**Kick-off: edge-contact end effector for 200 mm wafer robots**

Fabs that still run 200 mm lines need a new hand for their atmospheric wafer robots. They run the robots and mend them on their own benches. Whatever touches the wafer must be replaceable with hand tools and ready spares, without unbolting the hand from the wrist. We expect 200 a year.

**The wafer**
- SEMI M1, 200 mm, notched, 0.725 mm thick, 53 g, up to 70 °C. Contact only within 3 mm of the rim, and no static charging.
- The robot accelerates at up to 10 m/s² in any horizontal direction. The wafer must not shift, and must stay held if vacuum or power fails.
- A wafer may be picked up 2 mm to the side and 4 mm towards the wrist. Once held, its centre lies within 0.5 mm of nominal, measured from the wrist's bore and dowel.

**The cassette**
- Slot pitch 6.35 mm. Keep 0.3 mm clear above and below on entry.
- At most 165 mm wide, and at most 110 mm ahead of the wafer's centre.
- Anything too tall to pass under the next wafer stays 5 mm behind the held wafer's near edge.
- The hand must also map which slots are full.

**The robot**
- Wrist face: four 6-32 screws on a 38.1 mm circle at 45°, a 16 mm clear bore, and a 3.175 mm dowel at 21.6 mm radius. The wafer's centre is 205 mm from the wrist axis.
- At most 35 mm behind the axis, 32 mm above the wrist face and 750 g.
- Through the bore: a six-core harness (24 V DC, 1.5 W at most) and one 3.2 × 2 mm vacuum tube at 60 kPa below atmosphere.
- Separate "held" and "open" signals. "Held" comes within 0.5 s of release, and never from an empty hand or a broken lead.

**Handling:** survives a 50 N finger push on whatever grips, towards the wrist, and a 30 N downward knock 275 mm ahead of the axis.

We have machining, sheet metal, moulding, casting and printing within reach, plus coaters and an electronics assembler.

**Design reasoning**

## What the slot and the wafer leave us

Between two wafers there is 6.35 − 0.725 = 5.6 mm. The part that enters must fit there with its droop. Everything taller stays behind the wafer.

At 10 m/s² the wafer pulls with only 0.53 N. The knock is the larger load: 30 N on a front pad's tine, 275 mm from the axis, puts 8.3 N m on the wrist.

Sizes below are from the wrist axis (y forwards) and the blade's wafer face (z up).

## Holding a rim without touching the face

| Choice | Option | Verdict |
|---|---|---|
| Hold | Rest in a shallow dish | Friction of 0.2 holds 2 m/s²; 10 is needed |
| | Two swinging arms | To meet the rim opposite the front stops they reach y = 124, 40 mm ahead of the housing and inside the cassette |
| | **One pusher on the centre line, two front stops** | Three rim contacts, one slide |
| Drive | Motor and screw | A self-locking screw stays open if power fails while open |
| | **Spring closes, vacuum opens** | Holds without any supply |
| Cylinder | With seals | Seal friction eats into a grip of a few newtons |
| | **Graphite piston in glass, no seals** | Almost no drag; leaks a little |

## A fork 2.5 mm thick

Blade and pads stand 2.5 + 1.7 = 4.2 mm high, which leaves 0.71 mm each side. A plain plate cantilevered 238 mm from the front screw row droops 1.5ρgL⁴/(Et²) = 0.30 mm. The notched fork is lighter at the tips, so this should err high, and 0.41 mm remains. At 3 mm thick the same sum leaves 0.26 mm and fails. At 2 mm, the 1.7 mm fibre channels would leave 0.3 mm of metal.

The blade is 150 mm wide and ends at y = 305, level with the wafer's far edge.

## A dish that touches only the rim

Four pads carry the wafer 1.05 mm above the blade. Their ramps fall 3° towards its middle, so only the rim bears. The front stops lean 3° over the wafer. A wafer 2 mm aside and 4 mm short lies 4·cos 36° + 2·sin 36° = 4.4 mm down one front ramp, which is 8 mm long.

The pusher ends in an 8 mm roller on a ball bearing, so an off-centre wafer can roll along one stop to the other. Open, the roller stands 5 mm behind the gripped rim.

## Closing with 2.6 N, opening with 11.9 N

- **Spring:** 0.23 N/mm, 30 mm free, 16 mm long when gripping: 3.2 N. Allowing 0.6 N of guide drag leaves 2.6 N. Wafer and moving parts (about 85 g) ask for 0.85 N at 10 m/s².
- **Sideways:** 2.6 N seats the wafer in the two stops until the side force reaches 2.6·tan 36° = 1.9 N, against 0.53 N.
- **Cylinder:** a 15.9 mm bore at 60 kPa pulls 11.9 N. Opening needs 4.4 + 0.6 = 5.0 N, or 25 kPa.
- **Guide:** a size 7 ball rail beside the cylinder. The finger push is its worst load: 50 N, 16 mm beside the rear bumper, is 800 N mm, or 59 N at the ends of a 13.5 mm carriage block. Acting 15 mm below the bumper adds 55 N. The guide is rated 0.98 kN.
- **Finger push:** the pusher runs back 6.5 mm onto a rubber bumper. The 2 mm axle then sees 50 × 1.9 / 0.785 = 120 MPa, and the tongue about 65 MPa at the axle hole.

## Telling a wafer from an empty hand

The pusher stands at 0 when empty, 1.5 mm back when gripping and 6.5 mm back when open. A sheet flag passes two slotted optical switches, and only light gives a signal. A 1.4 mm slit lights "held" from 0.8 to 2.2 mm back; the flag's edge frees "open" from 5.5 mm. A closed empty hand or a broken lead stays dark. The board waits 0.17 s, so a slit passing at 30 mm/s (0.05 s) isn't reported; one passing below 8 mm/s is.

## From the fork to the wrist

The housing's deck lies on the blade and carries the drive and electronics. The cylinder sinks into a window in the 6 mm deck. On top of that deck, the same cylinder would make the hand 32.8 mm high, and 32 is allowed.

The hub is a separate plate in a cut-out of the blade. Its spigot bears directly on the housing, so wrist screws never squeeze the thin blade. Two dowels locate the hub and two the blade, each pair in one hole and one slot.

On the wrist, one dowel and clearance holes would let a swapped hand turn by 0.15 / 37.6 × 205 = 0.8 mm at the wafer. So the hub has a collar, 15.99 mm across and 2 mm high, that enters the wrist's bore, and a slot 3.185 mm wide for the wrist's dowel. Both are held to ±0.005 mm after plating. Each then has at most 0.0075 mm of play a side, which allows 0.015 / 21.6 × 205 = 0.14 mm of turn in a 16.00 mm bore. Harness and tube pass through the collar's 13 mm hole.

## Beam, fibres and leads

Square fibre heads lie on milled floors at the tips and look at each other across 139 mm. Their 1 mm fibres run back under thin steel covers, turn inward under the housing in 10 mm bends and rise to a bought amplifier.

Harness and vacuum tube come up through the bore. The harness is clipped and plugged into the board; the tube goes on the cylinder's barb, whose 0.23 mm orifice slows the grip. An earth tag grounds the housing.

## Pieces and processes for 200 a year

No piece justifies a mould or die at this volume, so shapes suit standard cutters.

| Piece | Material | Process and what it asks |
|---|---|---|
| Blade, hub, housing | 6061-T6, nickel plated | Milled; two sides, cutter radii inside |
| Pusher, cylinder mount | 6061-T6 | Milled, cross holes in a jig |
| Tip inserts | 6061-T6, black anodised | Milled on a carrier |
| Pads | Static-dissipative acetal | Milled; ramps on an angle plate |
| Roller | Same acetal | Turned in one chucking |
| Lid | 5052-H32, 1 mm | Laser-cut, one bend |
| Flag, channel covers | 304 | Laser-cut; flag bent |
| Spring | 304 wire, 0.5 mm | Coiled |
| Insulator, label | PET | Laser-cut |
| Board | FR4 | Etched and populated |

Bought: cylinder, rail, bearing, amplifier, fibre heads, switches, connectors, pins and screws.

## Building and mending it

Inserts, fibres, covers and pads go on the blade first; then housing, hub, amplifier, board and rail. Cylinder, mount, spring and pusher are joined on the bench and lowered in as one group. Flag, clip and lid follow. The lid comes off again to reach the wrist screws.

Pads unscrew from the wafer side. For the roller, six lid screws come out and the vacuum tube is pulled off; four carriage screws and two mount screws then free the whole grip group upwards through the open slot. The pusher unscrews from the cylinder's rod, and a spare comes with its roller pressed on.

## Against the brief

| Target | Verdict |
|---|---|
| 53 g wafer, 10 m/s² | Met: 2.6 N against 0.85 N |
| Held without supply | Met: the spring's 2.6 N need neither vacuum nor power |
| Contact within 3 mm of rim | Met: ramps fall away inside it, by 3·tan 3° = 0.16 mm at 3 mm |
| 70 °C, no charging | Heat met: this acetal serves to 80 °C. It is dissipative, but the roller's path to earth runs through greased bearings; to be tested |
| Pick-up 2 and 4 mm off | Met for both together: 4.4 of 8 mm ramp, roller 1 mm clear. Missed for a wafer 2 mm aside but less than 1.5 mm short, which lands on a stop; see the question to the buyer |
| Centre within 0.5 mm | Missed so far: in a wrist bore of 16.01 mm, 0.1 / sin 36° = 0.17 mm from pocket play, 0.15 mm from dowel play and 0.19 mm of turn on the wrist make 0.51 mm, before any errors in where slot, dowel holes and pockets lie. The front pads' pockets must fit closer, see below; to be tested with a gauge disc |
| 0.3 mm clear in the slot | Not shown yet: a blade flat to 0.1 mm leaves 0.41 − 0.1 = 0.31 mm, with nothing for tilt at the hub and the screw row, which has to be worked out |
| Width 165, front 110, rear 35 mm | Met: 150, 100, 27 |
| Tall parts 5 mm behind the wafer | Met: 8 mm with the pusher fully forward |
| Height 32 mm | Met: 27.4 over the lid screws |
| 750 g | Estimated at 600 to 670 g; to be weighed |
| 1.5 W | 24 V × 0.06 A = 1.44 W without the wafer sensor that "held" still needs; to be measured with it |
| "Held" within 0.5 s | 0.14 + 0.17 = 0.31 s at 30 mm/s, plus the time the cylinder takes to vent to 19 kPa, where the spring starts to move the pusher; that time is to be worked out and the whole tested |
| No false "held" | Missed: below 1.4 / 0.17 = 8 mm/s, as with a clogged orifice, an empty hand would signal. A broken lead doesn't, nor does an empty hand at 30 mm/s. So before release "held" must also need a sensor that sees the wafer itself and not the next one, within the 0.06 W left; its kind, its place and the way of its leads have to be worked out |
| Slot mapping | Beam alignment to be tested |
| 50 N push | Axle holds: 120 MPa, some 200 allowed. The 5 mm bearing is near its static rating; to be tested |
| 30 N knock | Stress on the struck side to be worked out, then tested, see below |
| Wearing pieces changed on the wrist | Met: six screws hold the pads, twelve and a tube the lid and grip group, and none of them holds the hub |

Weak spots, all open but the last, which the brief doesn't ask for:

- The fibre channels that cross the blade under the housing leave 0.8 mm of metal over about 90 mm of width. The knock gives some 90 MPa there if the full width shares it, against a yield of 276, but it lands off-centre. The struck side's share must be calculated before release, and the crossing channels made shallower if it comes near the yield.
- The roller hangs on 2.3 mm of press fit. Its hold at the loosest fit of pin and hole must be calculated and tried.
- The collar needs a wrist bore of 16.00 to 16.01 mm, and the bore's tolerance isn't known. With 0.18 mm left for turn, collar and dowel may have 0.18 × 21.6 / 205 = 0.019 mm of play a side together, which a 16.01 mm bore exceeds: 0.02 / 21.6 × 205 = 0.19 mm. Front pad pockets with 0.05 mm of play a side instead of 0.1 would give back 0.05 / sin 36° = 0.085 mm. A tighter bore may not take the collar. A wider one misses the 0.5 mm with the pockets as drawn, and the robot must then be re-taught after a swap. The wrists' bores must be measured before release. Errors of place come on top: a slot 0.01 mm off its line turns the hand by 0.01 / 21.6 × 205 = 0.09 mm at the wafer, and with the pockets as drawn even a 16.00 mm bore leaves only 0.5 − 0.32 − 0.14 = 0.04 mm for all of them. How closely slot, dowel holes and pockets can be placed must also be settled before release.
- Flatted wafers aren't served: a flat at the roller is deeper than the 1.5 mm of overtravel.

The model doesn't have the sensor that sees the wafer itself yet.

To the buyer: will it do if your robots always pick 2 to 4 mm short, so that a wafer 2 mm aside clears the stops by 2·cos 36° − 2·sin 36° = 0.4 mm? Unless you agree, the hand can't be released as it is.

design.py (build123d, millimetres) builds the pieces and their assembly, and ends with product, the parts list, where each made piece names the folder of its shop programs. Its other words: bodies: what moves as one, the first standing still; joins: how the copies of a body hold; joints: a tree, each at 0 in the pose drawn; flexible: thin and springy; stops: copies that meet at the end of a range; springs: their two ends; cables: drawn only; order: each copy with the way it comes from, and how far; show: about six seconds of the product at work; stands: false if it is held, hung or bolted down; mounted: what a wall, door or bench holds; part_of: the larger machine; carries: the load of its use; yearly: how many are made in a year; spec: the ratings, loads, sizes and flows of such a product; aside: pushed off its place meanwhile; drives: what moves each axis; tools: tool points with their payload. Part 1 of 2:

FILE: design.py
"""Edge-grip end effector for notched 200 mm wafers, with a vacuum cylinder and a mapping beam across the fork.

Sizes are given as the hand is used: the origin is on the wrist axis in the blade's wafer face,
+y runs to the tips and +z points to the wafer."""
import math

from build123d import *


# Threads: pitch, tap drill, clearance hole
PITCH = {1.6: 0.35, 2: 0.4, 2.5: 0.45, 3: 0.5, 4: 0.7, 5: 0.8}
TAP_DRILL = {1.6: 1.25, 2: 1.6, 2.5: 2.05, 3: 2.5, 4: 3.3}
CLEAR = {1.6: 1.8, 2: 2.2, 2.5: 2.7, 3: 3.2}
EDGE = 0.3  # edge break
FIT, GAP, CUT_PLAY = 0.05, 0.1, 0.3  # play a side: pilots; milled seats and bond lines; laser-cut edges

# Wafer, SEMI M1 200 mm with a notch; the grip is not meant for flatted wafers
WAFER_R, WAFER_T = 100, 0.725
WAFER_Y = 205  # its centre when gripped
WAFER_Z = 1.05  # its underside over the blade
RAMP = 3  # degrees, of ramps, backstops and roller

# Blade
BLADE_W, TIP_Y = 150, 305
BLADE_T = 2.5
REAR_Y, REAR_R, REAR_CORNER_R = -27, 110, 22
NOTCH_Y, NOTCH_R, NOTCH_ANGLE = 236, 32, 30
TIP_R = 0.5
TIP_LAND_Y, TIP_LAND_X, TIP_LAND_R = 299.3, (66, 58.5), (6, 14)
MOUTH_Y, MOUTH_R = 295, 3
CSK_D = 5.6
SCREW_INSET = 3.2
ROW_Y, ROW_X = 66.6, (37.5, 64.3)
SIDE_SCREW_Y, REAR_SCREW_X = 21.4, 43.3
PAIR_SCREWS = [(-33.2, 0), (-44, 0)]
EARTH_AT, EARTH_HOLE_D = (54, 10.8), 3.4
LABEL_W, LABEL_L, LABEL_T, LABEL_Y = 68, 27, 0.1, 49

# Hub; the wrist face takes four 6-32 screws on a 1.5 inch circle and a 1/8 inch dowel
HUB_R, HUB_PROUD, HUB_EDGE, HUB_PLAY = 27, 0.5, 0.4, 0.2
HUB_T = BLADE_T + HUB_PROUD - HUB_PLAY
BORE_D = 16
WRIST_PCD, WRIST_HOLE_D, DOWEL_D = 38.1, 3.8, 3.175
COLLAR_BORE, COLLAR_L, DOWEL_SLOT_L = 13, 2, 4.2
WRIST_PLAY = 0.005  # a side, of the collar in the wrist's bore and of the dowel in its slot; they keep the hand from turning
HUB_SCREW_R, HUB_SCREW_ANGLES = 21.6, (28, 90, 152, 208, 332)
HUB_CBORE_D, HUB_CBORE_DEPTH = 5.3, 2.7
SPIGOT_D, RECESS_DEPTH = 50, 1.5
SPIGOT_H = RECESS_DEPTH + HUB_PLAY  # the spigot's end bears, under all hub and wrist screws

# Dowels, ISO 8734: pressed into the housing; blade and hub each take one in a hole and one in a slot
PIN_D, PIN_L, PIN_PRESSED, PIN_DRILL, PIN_SLIP_D, PIN_SLOT_L = 2, 6, 3.8, 1.8, 2.02, 3
BLADE_PINS = [(31, 42), (-31, 42)]  # under the label
HUB_PINS, HUB_PIN_DEPTH = [(16, 0), (-21.6, 0)], (2.7, 3.2)  # reamed and drilled depths

# Mapping heads and their fibres
FIBRE_X, FIBRE_D = 70.8, 1
INSERT_Y, INSERT_L, INSERT_W = 282, 19, 3.1
EAR_W, EAR_L, EAR_BLEND = 5.4, 2.2, 0.8
HEAD_W = 1.5
GROOVE_W = HEAD_W + 2 * FIT
INSERT_Z, GROOVE_Z = -0.4, -0.8  # a square head on the groove's floor, and the insert on its seat's, aim the beam
HEAD_Z = GROOVE_Z - HEAD_W / 2
PRISM_W, PRISM_L = 3, 2.8
BOOT_D, BOOT_L = 1.8, 2.5
TAIL_W, TAIL_Y = 2, 275.5
FIBRE_BEND, CHANNEL_W, CHANNEL_DEPTH, CHANNEL_END_X = 10, 1.5, 1.7, (-12, -42)
REBATE_W, REBATE_DEPTH, COVER_T, COVER_Y = 5, 0.4, 0.3, (68, 281)
COVER_W = REBATE_W - 2 * CUT_PLAY

# Rest pads
PAD_SINK, PAD_TOP, PAD_R, PAD_SCREW, PAD_CSK_D = 0.6, 1.7, 2, 1.6, 3.5
FRONT_PAD_AT = (61, 289)
FRONT_PAD_W, FRONT_PAD_BACK, FRONT_RAMP_L, TOE_ANGLE = 10, 3.4, 8, 30
REAR_PAD_X, REAR_PAD_Y, REAR_PAD_PITCH = 7.5, 89, 42
REAR_PAD_W, REAR_PAD_END, REAR_PAD_LOW, REAR_RAMP_L = 5, 3.6, 0.7, 8

# Housing and lid
HOUSING_H, WALL, FRONT_Y, OUTER_R = 23, 3, 84, 5
DECK_Z, SEAT_Z, POCKET_Z = 6, 5, 3.5  # the floor, its seats and its pockets
SETBACK = 6  # of the rear wall from the deck's edge
INNER_R, MILL_R, LUG_R, REAR_LUG_X = 3.5, 3.2, 3.6, 27
LID_T, RIM, LID_HOLE_D, LID_SCREW_INSET = 1, 1.2, 2.9, 5.4
ARM_ROOM, TAB_W, TAB_SETBACK, RELIEF = 1, 7, 0.3, 1.2  # round the pusher's arm in the front wall
CYLINDER_WINDOW, FIBRE_WINDOWS = (-11.5, 30, 11.5, 79), [(-30, 46, 0, 79), (-70.5, 52.5, -20, 61.5)]  # x0, y0, x1, y1
LIGHTENING = [(-70.5, 30, -54, 61.5), (-46, 6, -29, 37.5), (-64.5, 9, -54, 26), (41.5, 33, 57, 79), (33, 46, 70.5, 61.5), (29, 17, 47, 26)]
NUT_POCKET, EARTH_POCKET = (-9, 24.5, 9, 35), (49.5, 6, 58.5, 26)
BLADE_TAP, LID_TAP = (7, 8.5), (5, 6.5)  # thread and drill depths

# Vacuum cylinder: a graphite piston in a glass bore, without seals, and a rod with a ball joint at each end
AXIS_Z, STROKE, OVERTRAVEL = 11, 6.5, 1.5
CYL_Y, CYL_D, CYL_L, CYL_BORE, CYL_BASE, CYL_CHAMFER = 32, 20.8, 30, 15.9, 4, 2.5
STUD_D, STUD_PITCH, STUD_L, PORT_D, PORT_L, DUCT_D = 9.525, 25.4 / 32, 8, 5, 5, 2  # 3/8-32 stud with an M5 port
PISTON_L, PISTON_PLAY, ROD_D, ROD_L, ROD_END_AF, ROD_END_L, ROD_THREAD, ROD_THREAD_L = 11, 0.01, 1.5, 8, 5.5, 8, 3, 4
NUT_AF, NUT_T = 12.7, 2.4
BARB_AF, BARB_HEX_L, BARB_L, BARB_D, BARB_BORE, BARB_THREAD_L, TUBE_BORE = 7, 3, 4.5, 2.3, 1.2, 4, 2
MOUNT_X, MOUNT_Y, MOUNT_TOP, MOUNT_NOTCH_X = (-20, 31.5), (28, 37), 19.5, 11.5
MOUNT_HOLE_D, MOUNT_SCREW_X, MOUNT_CBORE_D, MOUNT_CBORE_DEPTH = 9.6, 15.5, 5, 3
SPRING_D, SPRING_WIRE, SPRING_COILS, SPRING_FREE = 6.5, 0.5, 11, 30  # 0.23 N/mm: 3.2 N gripping, 4.4 N open
SPRING_X, SPRING_Z, SPRING_SEAT_D, SPRING_SEAT_L = 24.5, 15, 7, 4.5
BUMPER_D, BUMPER_TIP_D, BUMPER_T, BUMPER_X, BUMPER_Z = 6, 5, 2, 16, 16.2

# Ball guide, miniature size 7
RAIL_X, RAIL_Y, RAIL_L, RAIL_PLAY, CARRIAGE_Y = 21, 60, 35, 0.025, 64.5
RAIL_W, RAIL_H, RAIL_WAIST, RAIL_PITCH, RAIL_HOLE = 7, 4.8, 5.8, 15, (2.4, 4.2, 2.3)
CARRIAGE_W, CARRIAGE_L, CARRIAGE_BLOCK_L, CARRIAGE_H, CARRIAGE_GAP, CARRIAGE_PITCH, CARRIAGE_TAP = 17, 22.5, 13.5, 8, 1.5, (12, 8), 2.5

# Pusher, roller and flag
PUSHER_TOP, PUSHER_UNDER, PUSHER_LIP, CROSSBAR_L, ROD_TAP = 19.5, 10.5, 2, 5.5, (5, 6.5)
RECESS_X, RECESS_ROOM, RECESS_R = 10, 2, 1.6  # for the carriage
ARM_W, ARM_H, LEG_Y, TONGUE_Z, BOSS_D = 6, 6, (91.5, 97), (3.6, 5.6), 2.8
ROLLER_D, ROLLER_Z, ROLLER_H, ROLLER_LIP, ROLLER_HOLE_D, ROLLER_PRESS = 8, 0.5, 2.7, 0.5, 4, 0.05
BEARING_D, BEARING_W, BEARING_RINGS, AXLE_L = 5, 2.3, (2.9, 3.1), 5  # 682ZZ
AXLE_PRESS = 0.02  # the roller hangs on this fit, so the hole for the stock pin is reamed under size
AXLE_HOLE_D = PIN_D - AXLE_PRESS
FLAG_T, FLAG_W, FLAG_PLAY, FLAG_Z, FLAG_R = 0.5, 13.5, 0.15, 16.5, 0.5
VANE_X, VANE_Z, SLIT_W, SLIT_Z, SLIT_FROM_EDGE = 37.5, 9.5, 1.4, (10.5, 13.5), 3
OPEN_FROM = 5.5  # how far back the pusher stands when the vane leaves the open switch

# Electrics
BOARD_X, BOARD_Y = (33, 65), (28, 79)
BOARD_T, BOARD_R, INSULATOR_T = 1, 1.5, 0.5
BOARD_SET = 1  # the board slides so far each way on its slots, to set the switches
BOARD_HOLES = [(x, y) for x in (37, 61) for y in (42, 75)]
SWITCH_SIZE, SWITCH_SLOT = (6, 4, 5), (3, 3.5)
LAMPS = [(44, 41), (44, 46.5)]
PIPE_D, PIPE_L, PIPE_HEAD, PIPE_HOLE_D = 2.9, 14, (4.2, 0.6), 3.2
HOST_SOCKET_X, HOST_WAYS, AMP_SOCKET_X, AMP_WAYS = 54.5, 6, 39.5, 4
ZH_PITCH, ZH_L, ZH_H, ZH_DEPTH, ZH_WALL, ZH_GRIP, ZH_LOCK = 1.5, 6, 3.7, 4, 0.5, 2, 0.06  # JST ZH
AMP_AT, AMP_H, AMP_L, AMP_T = (-58, 34), 30, 64.5, 9  # FX-101 on its side; the place is the middle of its foot
AMP_RAIL, AMP_HOLE_H, AMP_PITCH, AMP_PORT_H, AMP_PORT_DEPTH, AMP_LEAD_H = (35.2, 3), 8, 27, (9, 16), 6, 12  # heights from its foot
HARNESS_D, HARNESS_Y, CLIP_X = 3, -1, 40.5  # the clip grips the host's harness
CLIP_W, CLIP_T, CLIP_BEND, CLIP_GAPE, CLIP_HOLE_D, CLIP_REACH, CLIP_END = 10, 1.2, 1, 0.2, 4.4, 9.5, 14.5  # P-clip 3
TAG_D, TAG_T, TAG_W, TAG_EYE_X, TAG_EYE_D = 5.5, 0.3, 3, 10.5, 1.4
BUTTON_H = 1.4

# Places worked out from the sizes
SIDE_X = BLADE_W / 2
REAR_CENTRE = (0, REAR_Y + REAR_R)
SLOPE = math.tan(math.radians(RAMP))
RIM_Y = WAFER_Y - WAFER_R
BACKSTOP = math.dist(FRONT_PAD_AT, (0, WAFER_Y)) - WAFER_R
FRONT_PAD_ANGLE = math.degrees(math.atan2(FRONT_PAD_AT[0], FRONT_PAD_AT[1] - WAFER_Y))
TOE_SLOPE = math.tan(math.radians(TOE_ANGLE))
TOE_Y = -BACKSTOP - FRONT_RAMP_L - (WAFER_Z - FRONT_RAMP_L * SLOPE) / TOE_SLOPE
CARRIAGE_TOP = SEAT_Z + CARRIAGE_H
PUSHER_X = (RAIL_X - CARRIAGE_W / 2, RAIL_X + CARRIAGE_W / 2 + PUSHER_LIP)
PUSHER_Y = (MOUNT_Y[1] + BUMPER_T + STROKE, FRONT_Y - WALL - BUMPER_T)
ROD_END_Y = PUSHER_Y[1] - CROSSBAR_L
ARM_Z = (AXIS_Z - ARM_H / 2, AXIS_Z + ARM_H / 2)
ROLLER_Y = RIM_Y + OVERTRAVEL - ROLLER_D / 2
BEARING_Z = ROLLER_Z + ROLLER_LIP
SPRING_Y = MOUNT_Y[1] - SPRING_SEAT_L
SPRING_L = PUSHER_Y[0] + SPRING_SEAT_L - SPRING_Y
SLIT_Y = SLIT_FROM_EDGE - FLAG_W / 2
GRIP_SWITCH_Y, OPEN_SWITCH_Y = CARRIAGE_Y + SLIT_Y - OVERTRAVEL, CARRIAGE_Y + FLAG_W / 2 - OPEN_FROM
LID_Z = HOUSING_H - LID_T
ARM_SLOT_W, ARM_SLOT_Z, TAB_Z = ARM_W + 2 * ARM_ROOM, ARM_Z[0] - ARM_ROOM, ARM_Z[1] + ARM_ROOM
BOARD_Z = DECK_Z + INSULATOR_T
BOARD_TOP = BOARD_Z + BOARD_T
CROSS_Y = ROW_Y - FIBRE_BEND
CLIP_SCREW = (CLIP_X, HARNESS_Y + CLIP_REACH)
FACE_Z = HOUSING_H + BUTTON_H
UP, DOWN = (Align.CENTER, Align.CENTER, Align.MIN), (Align.CENTER, Align.CENTER, Align.MAX)
FROM_BELOW, FORWARD, BACKWARD = (180, 0, 0), (-90, 0, 0), (90, 0, 0)


def both(points):
    """Points and their mirror images across the centre line."""
    return [(side * x, y) for x, y in points for side in (1, -1)]


def polar(r, degrees):
    return (r * math.cos(math.radians(degrees)), r * math.sin(math.radians(degrees)))


def on_rear_arc(x, inset=0, setback=0):
    return (x, REAR_CENTRE[1] + setback - math.sqrt((REAR_R - inset) ** 2 - x**2))


SIDE_SCREWS = both([(SIDE_X - SCREW_INSET, SIDE_SCREW_Y)])
DECK_SCREWS = both([*[(x, ROW_Y) for x in ROW_X], on_rear_arc(REAR_SCREW_X, SCREW_INSET)]) + PAIR_SCREWS
BLADE_SCREWS = SIDE_SCREWS + DECK_SCREWS
LID_SCREWS = both([*[(SIDE_X - LID_SCREW_INSET, y) for y in (FRONT_Y - LID_SCREW_INSET, SIDE_SCREW_Y)], on_rear_arc(REAR_LUG_X, LID_SCREW_INSET, SETBACK)])
AMP_SCREWS = [(AMP_AT[0] + AMP_HOLE_H, AMP_AT[1] + side * AMP_PITCH / 2) for side in (1, -1)]
HUB_SCREWS = [polar(HUB_SCREW_R, a) for a in HUB_SCREW_ANGLES]
WRIST_HOLES = [polar(WRIST_PCD / 2, a) for a in range(45, 360, 90)]
DOWEL_AT = (HUB_SCREW_R, 0)
MOUNT_SCREWS = both([(MOUNT_SCREW_X, sum(MOUNT_Y) / 2)])
RAIL_SCREWS = [(RAIL_X, RAIL_Y + side * RAIL_PITCH / 2) for side in (-1, 1)]
CARRIAGE_HOLES = both([(CARRIAGE_PITCH[0] / 2, side * CARRIAGE_PITCH[1] / 2) for side in (1, -1)])
CARRIAGE_SCREWS = [(RAIL_X + x, CARRIAGE_Y + y) for x, y in CARRIAGE_HOLES]
FRONT_PADS = [Location((side * FRONT_PAD_AT[0], FRONT_PAD_AT[1], 0), (0, 0, -side * FRONT_PAD_ANGLE)) for side in (1, -1)]
REAR_PADS = [Location((x, y, 0)) for x, y in both([(REAR_PAD_X, REAR_PAD_Y)])]
PAD_SCREWS = both([FRONT_PAD_AT, (REAR_PAD_X, REAR_PAD_Y), (REAR_PAD_X, REAR_PAD_Y + REAR_PAD_PITCH)])
INSERTS = both([(FIBRE_X, INSERT_Y)])


def corners(builder, points):
    """The vertices of a sketch that lie nearest to the points."""
    return [builder.vertices().sort_by_distance((x, y, 0))[0] for x, y in points]


def rounded_rectangle(x0, y0, x1, y1, r):
    with BuildSketch() as sketch:
        with Locations(((x0 + x1) / 2, (y0 + y1) / 2)):
            RectangleRounded(x1 - x0, y1 - y0, r)
    return sketch.sketch


def plan(front, setback=0):
    """The rounded rear end and the parallel sides, closed by the corners of the right half of a front."""
    corner = on_rear_arc(SIDE_X, 0, setback)
    with BuildSketch() as sketch:
        with BuildLine():
            Polyline(corner, *front, *[(-x, y) for x, y in reversed(front) if x], (-corner[0], corner[1]))
            ThreePointArc((-corner[0], corner[1]), (0, REAR_Y + setback), corner)
        make_face()
        fillet(corners(sketch, both([corner])), REAR_CORNER_R)
    return sketch.sketch


def pin_slot(at):
    with BuildSketch() as sketch:
        with Locations(at):
            SlotOverall(PIN_SLOT_L, PIN_SLIP_D)
    return sketch.sketch


def tapped(d, depths):
    """A blind tapped hole that runs down from z = 0."""
    with BuildPart() as hole:
        Cylinder(d / 2, depths[0], align=DOWN)
        Cylinder(TAP_DRILL[d] / 2, depths[1], align=DOWN)
    return hole.part


def arch(r):
    with BuildSketch() as sketch:
        Circle(r)
        Rectangle(2 * r, 2 * r, align=(Align.CENTER, Align.MAX))
    return sketch.sketch


# ---------------------------------------------------------------- blade


def blade_outline():
    apex = NOTCH_Y + NOTCH_R - NOTCH_R / math.sin(math.radians(NOTCH_ANGLE))
    mouth = ((MOUTH_Y - apex) * math.tan(math.radians(NOTCH_ANGLE)), MOUTH_Y)
    front = [(SIDE_X, TIP_Y), *[(x, TIP_LAND_Y) for x in TIP_LAND_X], mouth]
    with BuildSketch() as sketch:
        add(plan(front + [(0, apex)]))
        fillet(corners(sketch, [(0, apex)]), NOTCH_R)
        for point, r in zip(front, (TIP_R, *TIP_LAND_R, MOUTH_R)):
            fillet(corners(sketch, both([point])), r)
        add(arch(HUB_R + HUB_PLAY), mode=Mode.SUBTRACT)
    return sketch.sketch


def insert_outline(play=0, length=INSERT_L):
    """A bar with two round ears, which key it against a pull."""
    ear, r, half = Vector(EAR_W - EAR_L, EAR_L) / 2, EAR_L / 2 + play, INSERT_W / 2 + play
    turn = math.degrees(math.acos((INSERT_W / 2 + EAR_BLEND - ear.X) / (EAR_L / 2 + EAR_BLEND)))
    with BuildSketch() as sketch:
        with BuildLine():
            Line((0, -play), (ear.X, -play))
            tip = CenterArc(ear, r, -90, 90 + turn)
            blend = JernArc(tip @ 1, tip % 1, EAR_BLEND - play, -turn)
            Polyline(blend @ 1, (half, length), (0, length))
            mirror(about=Plane.YZ)
        make_face()
    return sketch.sketch


def insert_seat():
    """Seat for a tip insert, open to the front."""
    return insert_outline(GAP, TIP_Y - INSERT_Y + INSERT_W)


def tail_slot():
    """Through slot behind the seat, for the fibre's boot."""
    with BuildSketch() as sketch:
        with Locations((0, (TAIL_Y - INSERT_Y + TAIL_W / 2) / 2)):
            SlotOverall(INSERT_Y - TAIL_Y + TAIL_W / 2, TAIL_W, rotation=90)
    return sketch.sketch


def channel_paths():
    """Centre lines of the fibre channels; both turn inward under the housing."""
    paths = []
    for side, end in zip((1, -1), CHANNEL_END_X):
        with BuildLine() as path:
            run = Line((side * FIBRE_X, TAIL_Y + TAIL_W / 2), (side * FIBRE_X, ROW_Y))
            bend = JernArc(run @ 1, run % 1, FIBRE_BEND, -side * 90)
            Line(bend @ 1, (end, CROSS_Y))
        paths.append(path.wire())
    return paths


def front_pad_outline(play=0):
    half = FRONT_PAD_W / 2 + play
    return rounded_rectangle(-half, TOE_Y - play, half, FRONT_PAD_BACK + play, PAD_R + play)


def rear_pad_outline(play=0):
    half, end = REAR_PAD_W / 2 + play, REAR_PAD_END + play
    return rounded_rectangle(-half, -end, half, REAR_PAD_PITCH + end, PAD_R + play)


def make_blade():
    with BuildPart() as blade:
        extrude(blade_outline(), amount=BLADE_T, dir=(0, 0, -1))
        chamfer(blade.edges().filter_by(Plane.XY), EDGE)
        with BuildSketch(Plane.XY.offset(INSERT_Z)):
            with Locations(*INSERTS):
                add(insert_seat())
        extrude(amount=-BLADE_T, mode=Mode.SUBTRACT)
        with BuildSketch():
            with Locations(*INSERTS):
                add(tail_slot())
            add(pin_slot(BLADE_PINS[1]))
        extrude(amount=-BLADE_T, mode=Mode.SUBTRACT)
        with Locations(BLADE_PINS[0]):
            Hole(PIN_SLIP_D / 2)
        with BuildSketch():  # fibre channels
            for path in channel_paths():
                SlotArc(path, CHANNEL_W)
        extrude(amount=-CHANNEL_DEPTH, mode=Mode.SUBTRACT)
        with BuildSketch():  # rebates for their covers
            with Locations(*both([(FIBRE_X, sum(COVER_Y) / 2)])):
                SlotOverall(COVER_Y[1] - COVER_Y[0], REBATE_W, rotation=90)
        extrude(amount=-REBATE_DEPTH, mode=Mode.SUBTRACT)
        with BuildSketch():  # pad pockets
            with Locations(*FRONT_PADS):
                add(front_pad_outline(GAP))
            with Locations(*REAR_PADS):
                add(rear_pad_outline(GAP))
        extrude(amount=-PAD_SINK, mode=Mode.SUBTRACT)
        with Locations(*PAD_SCREWS):
            Hole(PAD_SCREW / 2)  # tapped
        with Locations(EARTH_AT):
            Hole(EARTH_HOLE_D / 2)  # takes the earth screw's tip
        with Locations(*[Location((x, y, -BLADE_T), FROM_BELOW) for x, y in BLADE_SCREWS]):
            CounterSinkHole(CLEAR[2.5] / 2, CSK_D / 2, counter_sink_angle=90)
    return blade.part


def hub_outline():
    with BuildSketch() as sketch:
        add(arch(HUB_R))
        with Locations(REAR_CENTRE):
            Circle(REAR_R, mode=Mode.INTERSECT)
    return sketch.sketch


def make_hub():
    with BuildPart() as hub:
        extrude(hub_outline(), amount=HUB_T, dir=(0, 0, -1))
        Cylinder(SPIGOT_D / 2 - FIT, SPIGOT_H, align=UP)
        chamfer(hub.edges().group_by(Axis.Z)[0], HUB_EDGE)
        with Locations((0, 0, -HUB_T)):  # collar, for the wrist's bore
            Cylinder(BORE_D / 2 - WRIST_PLAY, COLLAR_L, align=DOWN)
        Hole(COLLAR_BORE / 2)
        chamfer(hub.edges().group_by(Axis.Z)[0], EDGE)
        chamfer(hub.edges().group_by(Axis.Z)[-1], EDGE)
        with Locations(*WRIST_HOLES):
            Hole(WRIST_HOLE_D / 2)
        with BuildSketch(Plane.XY.offset(SPIGOT_H)):  # through slot for the wrist's dowel, along the radius
            with Locations(DOWEL_AT):
                SlotOverall(DOWEL_SLOT_L, DOWEL_D + 2 * WRIST_PLAY)
        extrude(amount=-2 * HUB_T, mode=Mode.SUBTRACT)
        with Locations((*HUB_PINS[0], SPIGOT_H)):
            Hole(PIN_SLIP_D / 2, HUB_PIN_DEPTH[0])
            Hole(PIN_DRILL / 2, HUB_PIN_DEPTH[1])
        with BuildSketch(Plane.XY.offset(SPIGOT_H)):
            add(pin_slot(HUB_PINS[1]))
        extrude(amount=-HUB_PIN_DEPTH[0], mode=Mode.SUBTRACT)
        with Locations(*[Location((x, y, -HUB_T), FROM_BELOW) for x, y in HUB_SCREWS]):
            CounterBoreHole(CLEAR[2.5] / 2, HUB_CBORE_D / 2, HUB_CBORE_DEPTH)
    return hub.part


def make_tip_insert():
    with BuildPart() as insert:
        with BuildSketch(Plane.XY.offset(-BLADE_T)):
            add(insert_outline())
        extrude(amount=BLADE_T + INSERT_Z)
        with Locations((0, INSERT_L / 2, GROOVE_Z)):
            Box(GROOVE_W, 2 * INSERT_L, BLADE_T, align=DOWN, mode=Mode.SUBTRACT)
    return insert.part


def cover_outline():
    with BuildSketch() as sketch:
        SlotOverall(COVER_Y[1] - COVER_Y[0] - 2 * CUT_PLAY, COVER_W, rotation=90)
    return sketch.sketch


def make_channel_cover():
    with BuildPart() as cover:
        extrude(cover_outline(), amount=COVER_T)
    return cover.part


def label_outline():
    with BuildSketch() as sketch:
        Rectangle(LABEL_W, LABEL_L)
    return sketch.sketch


def make_label():
    with BuildPart() as label:
        extrude(label_outline(), amount=LABEL_T)
    return label.part


# ---------------------------------------------------------------- rest pads

FRONT_FOOT = (-BACKSTOP, WAFER_Z)  # y, z where ramp and backstop meet
REAR_FOOT = (RIM_Y - REAR_RAMP_L - REAR_PAD_Y, WAFER_Z + REAR_RAMP_L * SLOPE)
REAR_RAMP_END = REAR_FOOT[0] + (REAR_FOOT[1] - REAR_PAD_LOW) / SLOPE


def make_front_pad():
    (y, z), run = FRONT_FOOT, 2 * FRONT_RAMP_L
    with BuildPart() as pad:
        with BuildSketch(Plane.XY.offset(-PAD_SINK)):
            add(front_pad_outline())
        extrude(amount=PAD_SINK + PAD_TOP)
        with BuildSketch(Plane.YZ):  # ramp, and a backstop that leans over the wafer
            Polygon((y, z), (y - run * SLOPE, z + run), (y - run, z + run), (y - run, z - run * SLOPE), align=None)
        extrude(amount=FRONT_PAD_W, both=True, mode=Mode.SUBTRACT)
        with BuildSketch(Plane.YZ):  # the toe slopes down to the blade
            Polygon((TOE_Y, 0), (TOE_Y + PAD_TOP / TOE_SLOPE, PAD_TOP), (TOE_Y, PAD_TOP), align=None)
        extrude(amount=FRONT_PAD_W, both=True, mode=Mode.SUBTRACT)
        with Locations((0, 0, PAD_TOP)):
            CounterSinkHole(CLEAR[PAD_SCREW] / 2, PAD_CSK_D / 2, counter_sink_angle=90)
    return pad.part


def make_rear_pad():
    (y, z), far = REAR_FOOT, 2 * REAR_PAD_PITCH
    with BuildPart() as pad:
        with BuildSketch(Plane.XY.offset(-PAD_SINK)):
            add(rear_pad_outline())
        extrude(amount=PAD_SINK + PAD_TOP)
        with BuildSketch(Plane.YZ):  # the ramp falls away under the wafer, so that only its rim bears
            Polygon((y, z), (REAR_RAMP_END, REAR_PAD_LOW), (far, REAR_PAD_LOW), (far, z + PAD_TOP), (y + PAD_TOP * SLOPE, z + PAD_TOP), align=None)
        extrude(amount=REAR_PAD_W, both=True, mode=Mode.SUBTRACT)
        with Locations((0, 0, PAD_TOP), (0, REAR_PAD_PITCH, REAR_PAD_LOW)):
            CounterSinkHole(CLEAR[PAD_SCREW] / 2, PAD_CSK_D / 2, counter_sink_angle=90)
    return pad.part


# ---------------------------------------------------------------- housing


def housing_outline(setback=SETBACK, inset=0):
    """The wall's outside; without the setback, the deck's."""
    front = [(SIDE_X, FRONT_Y)]
    with BuildSketch() as sketch:
        add(plan(front, setback))
        fillet(corners(sketch, both(front)), OUTER_R)
        if inset:
            offset(amount=-inset)
    return sketch.sketch


def cavity_outline():
    """The wall's inside, with a lug for each lid screw."""
    with BuildSketch() as sketch:
        add(housing_outline(inset=WALL))
        with Locations(*LID_SCREWS):
            Circle(LUG_R, mode=Mode.SUBTRACT)
        fillet([v for v in sketch.vertices() if any(math.isclose(math.dist((v.X, v.Y), p), LUG_R, abs_tol=1e-3) for p in LID_SCREWS)], INNER_R)
    return sketch.sketch


def seat_outlines():
    """Seats that locate the cylinder's mount and the rail."""
    half_w, half_l = RAIL_W / 2 + RAIL_PLAY, RAIL_L / 2 + MILL_R
    return [rounded_rectangle(MOUNT_X[0] - GAP, MOUNT_Y[0] - GAP, MOUNT_X[1] + GAP, MOUNT_Y[1] + GAP, MILL_R),
            rounded_rectangle(RAIL_X - half_w, RAIL_Y - half_l, RAIL_X + half_w, RAIL_Y + half_l, MILL_R)]


def pocket_outlines():
    return [rounded_rectangle(*pocket, MILL_R) for pocket in (NUT_POCKET, EARTH_POCKET)]


def window_outlines():
    with BuildSketch() as sketch:
        for window in (CYLINDER_WINDOW, *FIBRE_WINDOWS, *LIGHTENING):
            add(rounded_rectangle(*window, MILL_R))
    return sketch.faces()


DECK_THREADS = {2: BOARD_HOLES + RAIL_SCREWS, 2.5: DECK_SCREWS + HUB_SCREWS + MOUNT_SCREWS, 3: [EARTH_AT, *AMP_SCREWS], 4: [CLIP_SCREW]}


def make_housing():
    with BuildPart() as housing:
        extrude(housing_outline(0), amount=DECK_Z, dir=(0, 0, 1))
        with BuildSketch(Plane.XY.offset(DECK_Z)):
            add(housing_outline())
        extrude(amount=HOUSING_H - DECK_Z)
        chamfer(housing.edges().group_by(Axis.Z)[0] + housing.edges().group_by(Axis.Z)[-1], EDGE)
        for outlines, z in ((housing_outline(inset=RIM), LID_Z), (cavity_outline(), DECK_Z), (seat_outlines(), SEAT_Z), (pocket_outlines(), POCKET_Z), (window_outlines(), 0)):
            with BuildSketch(Plane.XY.offset(z)):
                add(outlines)
            extrude(amount=HOUSING_H, mode=Mode.SUBTRACT)
        with Locations((0, FRONT_Y, ARM_SLOT_Z)):
            Box(ARM_SLOT_W, 3 * WALL, HOUSING_H, align=UP, mode=Mode.SUBTRACT)
        Cylinder(SPIGOT_D / 2, RECESS_DEPTH, align=UP, mode=Mode.SUBTRACT)
        with Locations((0, 0, DECK_Z)):
            CounterSinkHole(BORE_D / 2, BORE_D / 2 + EDGE, counter_sink_angle=90)
        for d, points in ((WRIST_HOLE_D, WRIST_HOLES), (PIN_DRILL, BLADE_PINS + HUB_PINS), *DECK_THREADS.items()):
            with Locations(*points):
                Cylinder(d / 2, DECK_Z, align=UP, mode=Mode.SUBTRACT)
        with Locations(*BLADE_PINS, *[(x, y, RECESS_DEPTH) for x, y in HUB_PINS]):
            Cylinder(PIN_D / 2, PIN_PRESSED, align=UP, mode=Mode.SUBTRACT)  # H7
        with Locations(*[Location((x, y, 0), FROM_BELOW) for x, y in SIDE_SCREWS]):
            add(tapped(2.5, BLADE_TAP), mode=Mode.SUBTRACT)
        with Locations(*[(x, y, LID_Z) for x, y in LID_SCREWS]):
            add(tapped(2.5, LID_TAP), mode=Mode.SUBTRACT)
    return housing.part


TAB_ROOT = FRONT_Y - TAB_SETBACK - 2 * LID_T


def lid_outline():
    """The lid's flat part, notched for the tab and its reliefs."""
    with BuildSketch() as sketch:
        add(housing_outline(inset=RIM + CUT_PLAY))
        with Locations((0, TAB_ROOT - RELIEF)):
            Rectangle(TAB_W + 2 * RELIEF, WALL, align=(Align.CENTER, Align.MIN), mode=Mode.SUBTRACT)
            Rectangle(TAB_W, RELIEF, align=(Align.CENTER, Align.MIN))
        with Locations(*LID_SCREWS):
            Circle(LID_HOLE_D / 2, mode=Mode.SUBTRACT)
        with Locations(*LAMPS):
            Circle(PIPE_HOLE_D / 2, mode=Mode.SUBTRACT)
    return sketch.sketch


def bent_leg(root, t, drop):
    """Section of a sheet, lying on v = 0, that bends down from u = root with an inner radius of t."""
    with BuildSketch() as sketch:
        with Locations((root, -t)):
            Circle(2 * t)
            Circle(t, mode=Mode.SUBTRACT)
            Rectangle(2 * t, 2 * t, align=Align.MIN, mode=Mode.INTERSECT)
        with Locations((root + t, -t)):
            Rectangle(t, drop - t, align=(Align.MIN, Align.MAX))
    return sketch.sketch


def make_lid():
    with BuildPart() as lid:
        extrude(lid_outline(), amount=LID_T, dir=(0, 0, 1))
        with BuildSketch(Plane.YZ):  # the tab closes the slot over the pusher's arm
            add(bent_leg(TAB_ROOT, LID_T, LID_Z - TAB_Z))
        extrude(amount=TAB_W / 2, both=True)
    return lid.part


# ---------------------------------------------------------------- grip


def mount_outline():
    """Notched for the cylinder, whose stud passes through the web."""
    with BuildSketch() as sketch:
        add(rounded_rectangle(MOUNT_X[0], MOUNT_Y[0], MOUNT_X[1], MOUNT_Y[1], MILL_R))
        add(rounded_rectangle(-MOUNT_NOTCH_X, CYL_Y, MOUNT_NOTCH_X, CYL_Y + CYL_L, MILL_R), mode=Mode.SUBTRACT)
    return sketch.sketch


def make_cylinder_mount():
    with BuildPart() as mount:
        with BuildSketch(Plane.XY.offset(SEAT_Z)):
            add(mount_outline())
        extrude(amount=MOUNT_TOP - SEAT_Z)
        chamfer(mount.edges().filter_by(Plane.XY), EDGE)
        with Locations(*[(x, y, MOUNT_TOP) for x, y in MOUNT_SCREWS]):
            CounterBoreHole(CLEAR[2.5] / 2, MOUNT_CBORE_D / 2, MOUNT_CBORE_DEPTH)
        with Locations(Location((0, MOUNT_Y[0], AXIS_Z), BACKWARD)):
            CounterSinkHole(MOUNT_HOLE_D / 2, MOUNT_HOLE_D / 2 + EDGE, counter_sink_angle=90)
        with Locations(Location((SPRING_X, MOUNT_Y[1], SPRING_Z), FORWARD)):
            CounterSinkHole(SPRING_SEAT_D / 2, SPRING_SEAT_D / 2 + EDGE, SPRING_SEAT_L, counter_sink_angle=90)
    return mount.part


def make_spring():
    with BuildPart() as spring:
        Cylinder(SPRING_D / 2, SPRING_L, align=UP)
        Hole(SPRING_D / 2 - SPRING_WIRE)
    return spring.part


def pusher_outline():
    """A saddle on the carriage, a crossbar for the cylinder's rod, and the arm on the centre line."""
    (x0, x1), (y0, y1), half = PUSHER_X, PUSHER_Y, ARM_W / 2
    with BuildSketch() as sketch:
        with BuildLine():
            Polyline((-half, ROLLER_Y), (-half, ROD_END_Y), (x0, ROD_END_Y), (x0, y0), (x1, y0), (x1, y1), (half, y1), (half, ROLLER_Y))
            ThreePointArc((half, ROLLER_Y), (0, ROLLER_Y + half), (-half, ROLLER_Y))
        make_face()
        fillet(corners(sketch, [(x0, ROD_END_Y), (half, y1)]), MILL_R)
    return sketch.sketch


def carriage_recess():
    """Open to the front; its lip lies against the carriage's datum side."""
    return rounded_rectangle(RECESS_X, CARRIAGE_Y - CARRIAGE_L / 2 - RECESS_ROOM, PUSHER_X[1] - PUSHER_LIP, PUSHER_Y[1] + 2 * RECESS_R, RECESS_R)


def make_pusher():
    (y0, y1), end, groove = PUSHER_Y, ROLLER_Y + ARM_W, FLAG_W + 2 * FLAG_PLAY
    with BuildPart() as pusher:
        with BuildSketch(Plane.XY.offset(TONGUE_Z[0])):
            add(pusher_outline())
        extrude(amount=PUSHER_TOP - TONGUE_Z[0])
        with BuildSketch(Plane.YZ):  # arm, leg and a tongue thin enough to pass under the next wafer
            Polygon((y0, ARM_Z[0]), (LEG_Y[0], ARM_Z[0]), (LEG_Y[0], TONGUE_Z[0]), (end, TONGUE_Z[0]), (end, TONGUE_Z[1]), (LEG_Y[1], TONGUE_Z[1]),
                    (LEG_Y[1], ARM_Z[1]), (y1, ARM_Z[1]), (y1, PUSHER_TOP), (y0, PUSHER_TOP), align=None)
            with Locations((CARRIAGE_Y, FLAG_Z)):  # the groove keeps the flag square
                Rectangle(groove, PUSHER_TOP, align=(Align.CENTER, Align.MIN), mode=Mode.SUBTRACT)
        extrude(amount=PUSHER_X[1], both=True, mode=Mode.INTERSECT)
        with Locations((RECESS_X, y0, 0)):  # clears the rail
            Box(PUSHER_X[1], y1 - y0, PUSHER_UNDER, align=Align.MIN, mode=Mode.SUBTRACT)
        extrude(carriage_recess(), amount=CARRIAGE_TOP, mode=Mode.SUBTRACT)
        with Locations((0, ROLLER_Y, BEARING_Z + BEARING_W)):  # shoulder for the bearing's inner ring
            Cylinder(BOSS_D / 2, TONGUE_Z[1] - BEARING_Z - BEARING_W, align=UP)
            Hole(AXLE_HOLE_D / 2)  # H7
        with Locations(*CARRIAGE_SCREWS):
            Hole(CLEAR[2] / 2)
        with Locations(Location((SPRING_X, y0, SPRING_Z), BACKWARD)):
            CounterSinkHole(SPRING_SEAT_D / 2, SPRING_SEAT_D / 2 + EDGE, SPRING_SEAT_L, counter_sink_angle=90)
        with Locations(Location((0, ROD_END_Y, AXIS_Z), BACKWARD)):
            add(tapped(ROD_THREAD, ROD_TAP), mode=Mode.SUBTRACT)
    return pusher.part


def roller_radius(z):
    """The roller leans over the wafer as the backstops do, and has its named size at the wafer's middle."""
    return ROLLER_D / 2 + (ROLLER_Z + z - WAFER_Z - WAFER_T / 2) * SLOPE


def make_roller():
    with BuildPart() as roller:
        Cone(roller_radius(0), roller_radius(ROLLER_H), ROLLER_H, align=UP)
        with Locations((0, 0, ROLLER_H)):
            CounterBoreHole(ROLLER_HOLE_D / 2, (BEARING_D - ROLLER_PRESS) / 2, ROLLER_H - ROLLER_LIP)
        chamfer(roller.edges().group_by(Axis.Z)[-1].sort_by(SortBy.RADIUS)[0], EDGE)
    return roller.part


VANE_ROOT, VANE_DROP = VANE_X - RAIL_X - 1.5 * FLAG_T, FLAG_Z - VANE_Z


def flag_outline(end=VANE_ROOT):
    """The flag's flat part, about the carriage's middle and out to x = end."""
    with BuildSketch() as sketch:
        with Locations((-CARRIAGE_W / 2, 0)):
            Rectangle(CARRIAGE_W / 2 + end, FLAG_W, align=(Align.MIN, Align.CENTER))
        fillet(sketch.vertices().group_by(Axis.X)[0], FLAG_R)
        with Locations(*CARRIAGE_HOLES):
            Circle(CLEAR[2] / 2, mode=Mode.SUBTRACT)
    return sketch.sketch


def make_flag():
    with BuildPart() as flag:
        extrude(flag_outline(), amount=FLAG_T)
        with BuildSketch(Plane.XZ):
            add(bent_leg(VANE_ROOT, FLAG_T, VANE_DROP))
        extrude(amount=FLAG_W / 2, both=True)
        with Locations((VANE_X - RAIL_X, SLIT_Y, SLIT_Z[0] - FLAG_Z)):  # lights the grip switch only at a seated wafer
            Box(2 * FLAG_T, SLIT_W, SLIT_Z[1] - SLIT_Z[0], align=UP, mode=Mode.SUBTRACT)
    return flag.part


# ---------------------------------------------------------------- board


def board_outline():
    with BuildSketch() as sketch:
        add(rounded_rectangle(BOARD_X[0], BOARD_Y[0], BOARD_X[1], BOARD_Y[1], BOARD_R))
        with Locations(*BOARD_HOLES):
            SlotCenterToCenter(2 * BOARD_SET, CLEAR[2], rotation=90, mode=Mode.SUBTRACT)
    return sketch.sketch


def make_board():
    with BuildPart() as board:
        extrude(board_outline(), amount=BOARD_T)
    return board.part


def make_insulator():
    with BuildPart() as sheet:
        extrude(board_outline(), amount=INSULATOR_T)
    return sheet.part


# ---------------------------------------------------------------- bought parts

CAP_HEAD = {2: (3.8, 2, 1.5), 2.5: (4.5, 2.5, 2)}  # ISO 4762: diameter, height, key
BUTTON_HEAD = {2.5: (4.7, BUTTON_H, 1.5), 3: (5.7, 1.65, 2), 4: (7.6, 2.2, 2.5)}  # ISO 7380
FLAT_HEAD = {2.5: (CSK_D, 1.5)}  # ISO 10642: diameter, key
PAD_HEAD_D, PAD_RECESS = 3, (1.6, 0.4, 0.7)  # DIN 965 M1.6, cross recess 0


def hexagon(z, key):
    with BuildSketch(Plane.XY.offset(z)) as sketch:
        RegularPolygon(key / 2, 6, major_radius=False)
    return sketch.sketch


def shank(d, length):
    with BuildPart() as part:
        Cylinder(d / 2, length, align=DOWN)
        chamfer(part.edges().group_by(Axis.Z)[0], d / 10)
    return part.part


def make_cap_screw(d, length):
    head_d, head_h, key = CAP_HEAD[d]
    with BuildPart() as screw:
        add(shank(d, length))
        Cylinder(head_d / 2, head_h, align=UP)
        chamfer(screw.edges().group_by(Axis.Z)[-1], head_h / 10)
        extrude(hexagon(head_h, key), amount=-0.55 * head_h, mode=Mode.SUBTRACT)
    return screw.part


def make_button_screw(d, length):
    head_d, head_h, key = BUTTON_HEAD[d]
    with BuildPart() as screw:
        with BuildSketch(Plane.XZ):
            with BuildLine():
                Polyline((0.7 * key, head_h), (0, head_h), (0, 0), (head_d / 2, 0), (head_d / 2, 0.15 * head_h))
                RadiusArc((head_d / 2, 0.15 * head_h), (0.7 * key, head_h), -0.6 * head_d)
            make_face()
        revolve(axis=Axis.Z)
        add(shank(d, length))
        extrude(hexagon(head_h, key), amount=-0.6 * head_h, mode=Mode.SUBTRACT)
    return screw.part


def make_flat_screw(d, length):
    head_d, key = FLAT_HEAD[d]
    head_h = (head_d - d) / 2
    with BuildPart() as screw:
        add(shank(d, length))
        Cone(d / 2, head_d / 2, head_h, align=DOWN)
        extrude(hexagon(0, key), amount=-0.7 * head_h, mode=Mode.SUBTRACT)
    return screw.part


def make_pad_screw(length):
    cone, rim = (PAD_HEAD_D - PAD_SCREW) / 2, (PAD_CSK_D - PAD_HEAD_D) / 2
    with BuildPart() as screw:
        add(shank(PAD_SCREW, length))
        Cylinder(PAD_HEAD_D / 2, rim, align=DOWN)
        with Locations((0, 0, -rim)):
            Cone(PAD_SCREW / 2, PAD_HEAD_D / 2, cone, align=DOWN)
        with PolarLocations(0, 2, angular_range=180):
            Box(*PAD_RECESS, align=DOWN, mode=Mode.SUBTRACT)
    return screw.part


def make_pin(length):
    with BuildPart() as pin:
        Cylinder(PIN_D / 2, length, align=UP)
        chamfer(pin.edges().filter_by(GeomType.CIRCLE), PIN_D / 10)
    return pin.part


def make_ring(bore, outside):
    """A ring of the roller's bearing; the outer one has the shields."""
    with BuildPart() as ring:
        Cylinder(outside / 2, BEARING_W, align=UP)
        Hole(bore / 2)
    return ring.part


def make_bumper():
    with BuildPart() as bumper:
        Cone(BUMPER_TIP_D / 2, BUMPER_D / 2, BUMPER_T, align=DOWN)
    return bumper.part


def make_cylinder():
    with BuildPart() as cylinder:
        Cylinder(CYL_D / 2, CYL_L, align=UP)
        chamfer(cylinder.edges().group_by(Axis.Z)[0], CYL_CHAMFER)
        add(shank(STUD_D, STUD_L))
        with Locations((0, 0, CYL_L)):
            CounterBoreHole(DUCT_D / 2, CYL_BORE / 2, CYL_L - CYL_BASE)
        with Locations((0, 0, -STUD_L)):
            Cylinder(PORT_D / 2, PORT_L, align=UP, mode=Mode.SUBTRACT)
    return cylinder.part


def make_piston():
    """Piston, rod and rod end, with the rod end's shoulder on z = 0; the ball joints are inside."""
    with BuildPart() as piston:
        Cylinder(ROD_THREAD / 2, ROD_THREAD_L, align=UP)
        chamfer(piston.edges().group_by(Axis.Z)[-1], EDGE)
        extrude(hexagon(0, ROD_END_AF), amount=-ROD_END_L)
        Cylinder(ROD_D / 2, ROD_END_L + ROD_L, align=DOWN)
        with Locations((0, 0, -ROD_END_L - ROD_L)):
            Cylinder((CYL_BORE - PISTON_PLAY) / 2, PISTON_L, align=DOWN)
    return piston.part


def make_cylinder_nut():
    with BuildPart() as nut:
        extrude(hexagon(0, NUT_AF), amount=NUT_T)
        Hole(STUD_D / 2)
    return nut.part


def make_barb():
    with BuildPart() as barb:
        extrude(hexagon(0, BARB_AF), amount=BARB_HEX_L)
        add(shank(PORT_D, BARB_THREAD_L))
        with Locations((0, 0, BARB_HEX_L)):
            Cylinder(TUBE_BORE / 2, BARB_L / 2, align=UP)
        with Locations((0, 0, BARB_HEX_L + BARB_L / 2)):
            Cone(BARB_D / 2, TUBE_BORE / 2 - 0.15, BARB_L / 2, align=UP)
        Hole(BARB_BORE / 2)
    return barb.part


def rail_section(play=0):
    side, waist, h = RAIL_W / 2 + play, RAIL_WAIST / 2 + play, RAIL_H
    half = [(side, -play), (side, 0.45 * h), (waist, 0.58 * h), (waist, 0.68 * h), (side, 0.8 * h), (side, h + play)]
    with BuildSketch(Plane.XZ) as sketch:
        Polygon(*half, *[(-x, z) for x, z in reversed(half)], align=None)
    return sketch.sketch


def make_rail():
    hole, head, sink = RAIL_HOLE
    with BuildPart() as rail:
        extrude(rail_section(), amount=RAIL_L / 2, both=True)
        with Locations(*[(0, y - RAIL_Y, RAIL_H) for _, y in RAIL_SCREWS]):
            CounterBoreHole(hole / 2, head / 2, sink)
    return rail.part


def make_carriage():
    with BuildPart() as carriage:
        with Locations((0, 0, CARRIAGE_GAP)):
            Box(CARRIAGE_W, CARRIAGE_BLOCK_L, CARRIAGE_H - CARRIAGE_GAP, align=UP)
            Box(CARRIAGE_W - 2 * EDGE, CARRIAGE_L, CARRIAGE_H - CARRIAGE_GAP - EDGE, align=UP)  # end caps
        extrude(rail_section(GAP), amount=CARRIAGE_L, both=True, mode=Mode.SUBTRACT)
        with Locations(*[(x, y, CARRIAGE_H) for x, y in CARRIAGE_HOLES]):
            Hole(2 / 2, CARRIAGE_TAP)  # M2
    return carriage.part


def make_fibre_sleeve():
    with BuildPart() as head:
        Box(HEAD_W, INSERT_L, HEAD_W, align=(Align.CENTER, Align.MIN, Align.CENTER))
        chamfer(head.edges().filter_by(Axis.Y), GAP)
    return head.part


def make_fibre_prism():
    """Turns the beam through 90 degrees, parallel to the sleeve's flats; its window looks to -x."""
    with BuildPart() as prism:
        Box(PRISM_W, PRISM_L, HEAD_W, align=(Align.CENTER, Align.MIN, Align.CENTER))
        chamfer(prism.edges().filter_by(Axis.Z).group_by(Axis.Y)[-1], EDGE)
        with Locations(Location((-PRISM_W / 2, PRISM_L / 2, 0), (0, -90, 0))):
            Hole(FIBRE_D / 2, EDGE)
    return prism.part


def make_fibre_boot():
    with BuildPart() as boot:
        with BuildSketch(Plane.XZ):
            Circle(BOOT_D / 2)
        extrude(amount=BOOT_L)
        chamfer(boot.edges().group_by(Axis.Y)[0], EDGE)
    return boot.part


def make_amplifier():
    """Lies on its side, with its foot on x = 0 and its fibre ports to +y."""
    with BuildPart() as amplifier:
        with BuildSketch():
            add(rounded_rectangle(0, -AMP_L / 2, AMP_H, AMP_L / 2, 1.5))
            Rectangle(2 * AMP_RAIL[1], AMP_RAIL[0], mode=Mode.SUBTRACT)  # for a 35 mm DIN rail
            with Locations((AMP_HOLE_H, 0)):
                with GridLocations(0, AMP_PITCH, 1, 2):
                    Circle(CLEAR[3] / 2, mode=Mode.SUBTRACT)
        extrude(amount=AMP_T)
        with Locations((AMP_H, AMP_L / 8, AMP_T / 2)):  # display
            Box(2 * EDGE, AMP_L / 2.5, AMP_T / 1.5, mode=Mode.SUBTRACT)
        with Locations((AMP_H, -AMP_L / 4, AMP_T / 2)):  # keys
            with GridLocations(0, AMP_T / 1.5, 1, 3):
                Box(2 * EDGE, AMP_T / 2, AMP_T / 2)
        with Locations(*[Location((h, AMP_L / 2, AMP_T / 2), FORWARD) for h in AMP_PORT_H]):  # with their adapters for thin fibre
            Hole(FIBRE_D / 2 + FIT, AMP_PORT_DEPTH)
    return amplifier.part


def make_optical_switch():
    with BuildPart() as switch:
        Box(*SWITCH_SIZE, align=UP)
        with Locations((0, 0, SWITCH_SIZE[2])):
            Box(SWITCH_SLOT[0], SWITCH_SIZE[1], SWITCH_SLOT[1], align=DOWN, mode=Mode.SUBTRACT)
    return switch.part


def make_light_pipe():
    with BuildPart() as pipe:
        Cylinder(PIPE_D / 2, PIPE_L, align=DOWN)
        Cylinder(PIPE_HEAD[0] / 2, PIPE_HEAD[1], align=UP)
        chamfer(pipe.edges().group_by(Axis.Z)[-1], EDGE)
    return pipe.part


def plug_section(ways, tight=0):
    """Mouth of a JST ZH socket, with the step that keys it."""
    with BuildSketch(Plane.XZ) as sketch:
        with Locations((0, ZH_H / 2)):
            Rectangle((ways + 1) * ZH_PITCH + tight, ZH_H - 2 * ZH_WALL + tight)
        with Locations(*both([((ways + 1) * ZH_PITCH / 2, ZH_H - ZH_WALL)])):
            Rectangle(2 * ZH_WALL - tight, 2 * ZH_WALL - tight, mode=Mode.SUBTRACT)
    return sketch.sketch


def make_socket(ways):
    with BuildPart() as socket:
        Box((ways + 2) * ZH_PITCH, ZH_L, ZH_H, align=(Align.CENTER, Align.MIN, Align.MIN))
        extrude(plug_section(ways), amount=ZH_DEPTH, dir=(0, 1, 0), mode=Mode.SUBTRACT)
    return socket.part


def make_plug(ways):
    with BuildPart() as plug:
        extrude(plug_section(ways, ZH_LOCK), amount=ZH_DEPTH, dir=(0, 1, 0))  # friction lock
        with Locations((0, 0, ZH_H / 2)):
            Box((ways + 1.5) * ZH_PITCH, ZH_GRIP, ZH_H - ZH_WALL, align=(Align.CENTER, Align.MAX, Align.CENTER))
    return plug.part

def make_cable_clip():
    """The cable runs along x, and the screw stands at +y."""
    loop, bend = (HARNESS_D + CLIP_T) / 2, CLIP_BEND + CLIP_T / 2
    centre, upper = loop + CLIP_T / 2, 1.5 * CLIP_T + CLIP_GAPE
    fall = math.degrees(math.asin((centre - upper - bend) / (loop + bend)))
    with BuildPart() as clip:
        with BuildLine(Plane.YZ) as path:
            knee = polar(loop + bend, fall)[0]
            Line((CLIP_END, CLIP_T / 2), (0, CLIP_T / 2))
            CenterArc((0, centre), loop, -90, -270 - fall)
            CenterArc((knee, upper + bend), bend, 180 - fall, 90 + fall)
            Line((knee, upper), (CLIP_END, upper))
        with BuildSketch(Plane(origin=(0, CLIP_END, CLIP_T / 2), x_dir=(1, 0, 0), z_dir=(0, -1, 0))):
            Rectangle(CLIP_W, CLIP_T)
        sweep(path=path.line)
        fillet(clip.edges().filter_by(Axis.Z).group_by(Axis.Y)[-1], 0.4 * CLIP_W)
        with Locations((0, CLIP_REACH)):
            Hole(CLIP_HOLE_D / 2)
    return clip.part


def make_solder_tag():
    with BuildPart() as tag:
        with BuildSketch():
            Circle(TAG_D / 2)
            SlotCenterPoint((TAG_EYE_X / 2, 0), (0, 0), TAG_W)
            Circle(CLEAR[3] / 2, mode=Mode.SUBTRACT)
            with Locations((TAG_EYE_X, 0)):
                Circle(TAG_EYE_D / 2, mode=Mode.SUBTRACT)
        extrude(amount=TAG_T)
    return tag.part


# ---------------------------------------------------------------- assembly

ON_LID = Location((0, 0, FACE_Z), (0, 180, 0))


def place(x, y, z=0, turn=(0, 0, 0)):
    return ON_LID * Location((x, y, z), turn)


if __name__ == "__main__":
    tip_insert, cover, front_pad, rear_pad = make_tip_insert(), make_channel_cover(), make_front_pad(), make_rear_pad()
    fibre_sleeve, fibre_prism, fibre_boot = make_fibre_sleeve(), make_fibre_prism(), make_fibre_boot()
    dowel, bumper, switch, light_pipe = make_pin(PIN_L), make_bumper(), make_optical_switch(), make_light_pipe()
    blade_screw, pad_screw, short_pad_screw = make_flat_screw(2.5, 8), make_pad_screw(4), make_pad_screw(3)
    hub_screw, mount_screw, small_screw = make_cap_screw(2.5, 6), make_cap_screw(2.5, 16), make_cap_screw(2, 6)
    lid_screw, amp_screw = make_button_screw(2.5, 5), make_button_screw(3, 14)
    assembly = Compound(children=[
        place(0, 0) * make_blade(),  # Blade-1
        place(0, 0, -HUB_PLAY) * make_hub(),  # Hub-1
        place(0, LABEL_Y, -BLADE_T - LABEL_T) * make_label(),  # Label-1
        *[place(x, y) * tip_insert for x, y in INSERTS],  # Tip insert
        *[place(x, y, HEAD_Z) * fibre_sleeve for x, y in INSERTS],  # Fibre sleeve
        *[place(x, y + INSERT_L, HEAD_Z, (0, 180 * (x < 0), 0)) * fibre_prism for x, y in INSERTS],  # Fibre prism
        *[place(x, y, HEAD_Z) * fibre_boot for x, y in INSERTS],  # Fibre boot
        *[place(x, sum(COVER_Y) / 2, -REBATE_DEPTH) * cover for x, _ in INSERTS],  # Channel cover
        *[ON_LID * at * front_pad for at in FRONT_PADS],  # Front pad
        *[ON_LID * at * rear_pad for at in REAR_PADS],  # Rear pad
        *[place(x, y, PAD_TOP) * pad_screw for x, y in PAD_SCREWS[:4]],  # Pad screw
        *[place(x, y, REAR_PAD_LOW) * short_pad_screw for x, y in PAD_SCREWS[4:]],  # Short pad screw
        place(0, 0) * make_housing(),  # Housing-1
        *[place(x, y, z + PIN_PRESSED - PIN_L) * dowel for pins, z in ((BLADE_PINS, 0), (HUB_PINS, RECESS_DEPTH)) for x, y in pins],  # Dowel
        *[place(x, y, -BLADE_T, FROM_BELOW) * blade_screw for x, y in BLADE_SCREWS],  # Blade screw
        *[place(x, y, HUB_CBORE_DEPTH - HUB_T - HUB_PLAY, FROM_BELOW) * hub_screw for x, y in HUB_SCREWS],  # Hub screw
        place(*AMP_AT, DECK_Z) * make_amplifier(),  # Amplifier-1
        *[place(x, y, DECK_Z + AMP_T) * amp_screw for x, y in AMP_SCREWS],  # Amplifier screw
        place(0, 0, DECK_Z) * make_insulator(),  # Insulator-1
        place(0, 0, BOARD_Z) * make_board(),  # Board-1
        *[place(x, y, BOARD_TOP) * small_screw for x, y in BOARD_HOLES],  # Board screw
        *[place(VANE_X, y, BOARD_TOP) * switch for y in (GRIP_SWITCH_Y, OPEN_SWITCH_Y)],  # Optical switch
        place(HOST_SOCKET_X, BOARD_Y[0], BOARD_TOP) * make_socket(HOST_WAYS),  # Harness socket-1
        place(AMP_SOCKET_X, BOARD_Y[0], BOARD_TOP) * make_socket(AMP_WAYS),  # Amplifier socket-1
        place(AMP_SOCKET_X, BOARD_Y[0], BOARD_TOP) * make_plug(AMP_WAYS),  # Amplifier plug-1
        place(CLIP_X, HARNESS_Y, DECK_Z) * make_cable_clip(),  # Cable clip-1
        place(*CLIP_SCREW, DECK_Z + 2 * CLIP_T + CLIP_GAPE) * make_button_screw(4, 8),  # Clip screw-1
        place(*EARTH_AT, POCKET_Z, (0, 0, 90)) * make_solder_tag(),  # Earth tag-1
        place(*EARTH_AT, POCKET_Z + TAG_T) * make_button_screw(3, 6),  # Earth screw-1
        place(RAIL_X, RAIL_Y, SEAT_Z) * make_rail(),  # Rail-1
        *[place(x, y, SEAT_Z + RAIL_H - RAIL_HOLE[2]) * small_screw for x, y in RAIL_SCREWS],  # Rail screw
        place(RAIL_X, CARRIAGE_Y, SEAT_Z) * make_carriage(),  # Carriage-1
        place(0, 0) * make_cylinder_mount(),  # Cylinder mount-1
        *[place(x, y, MOUNT_TOP - MOUNT_CBORE_DEPTH) * mount_screw for x, y in MOUNT_SCREWS],  # Mount screw
        place(0, CYL_Y, AXIS_Z, FORWARD) * make_cylinder(),  # Cylinder-1
        place(0, ROD_END_Y, AXIS_Z, FORWARD) * make_piston(),  # Piston-1
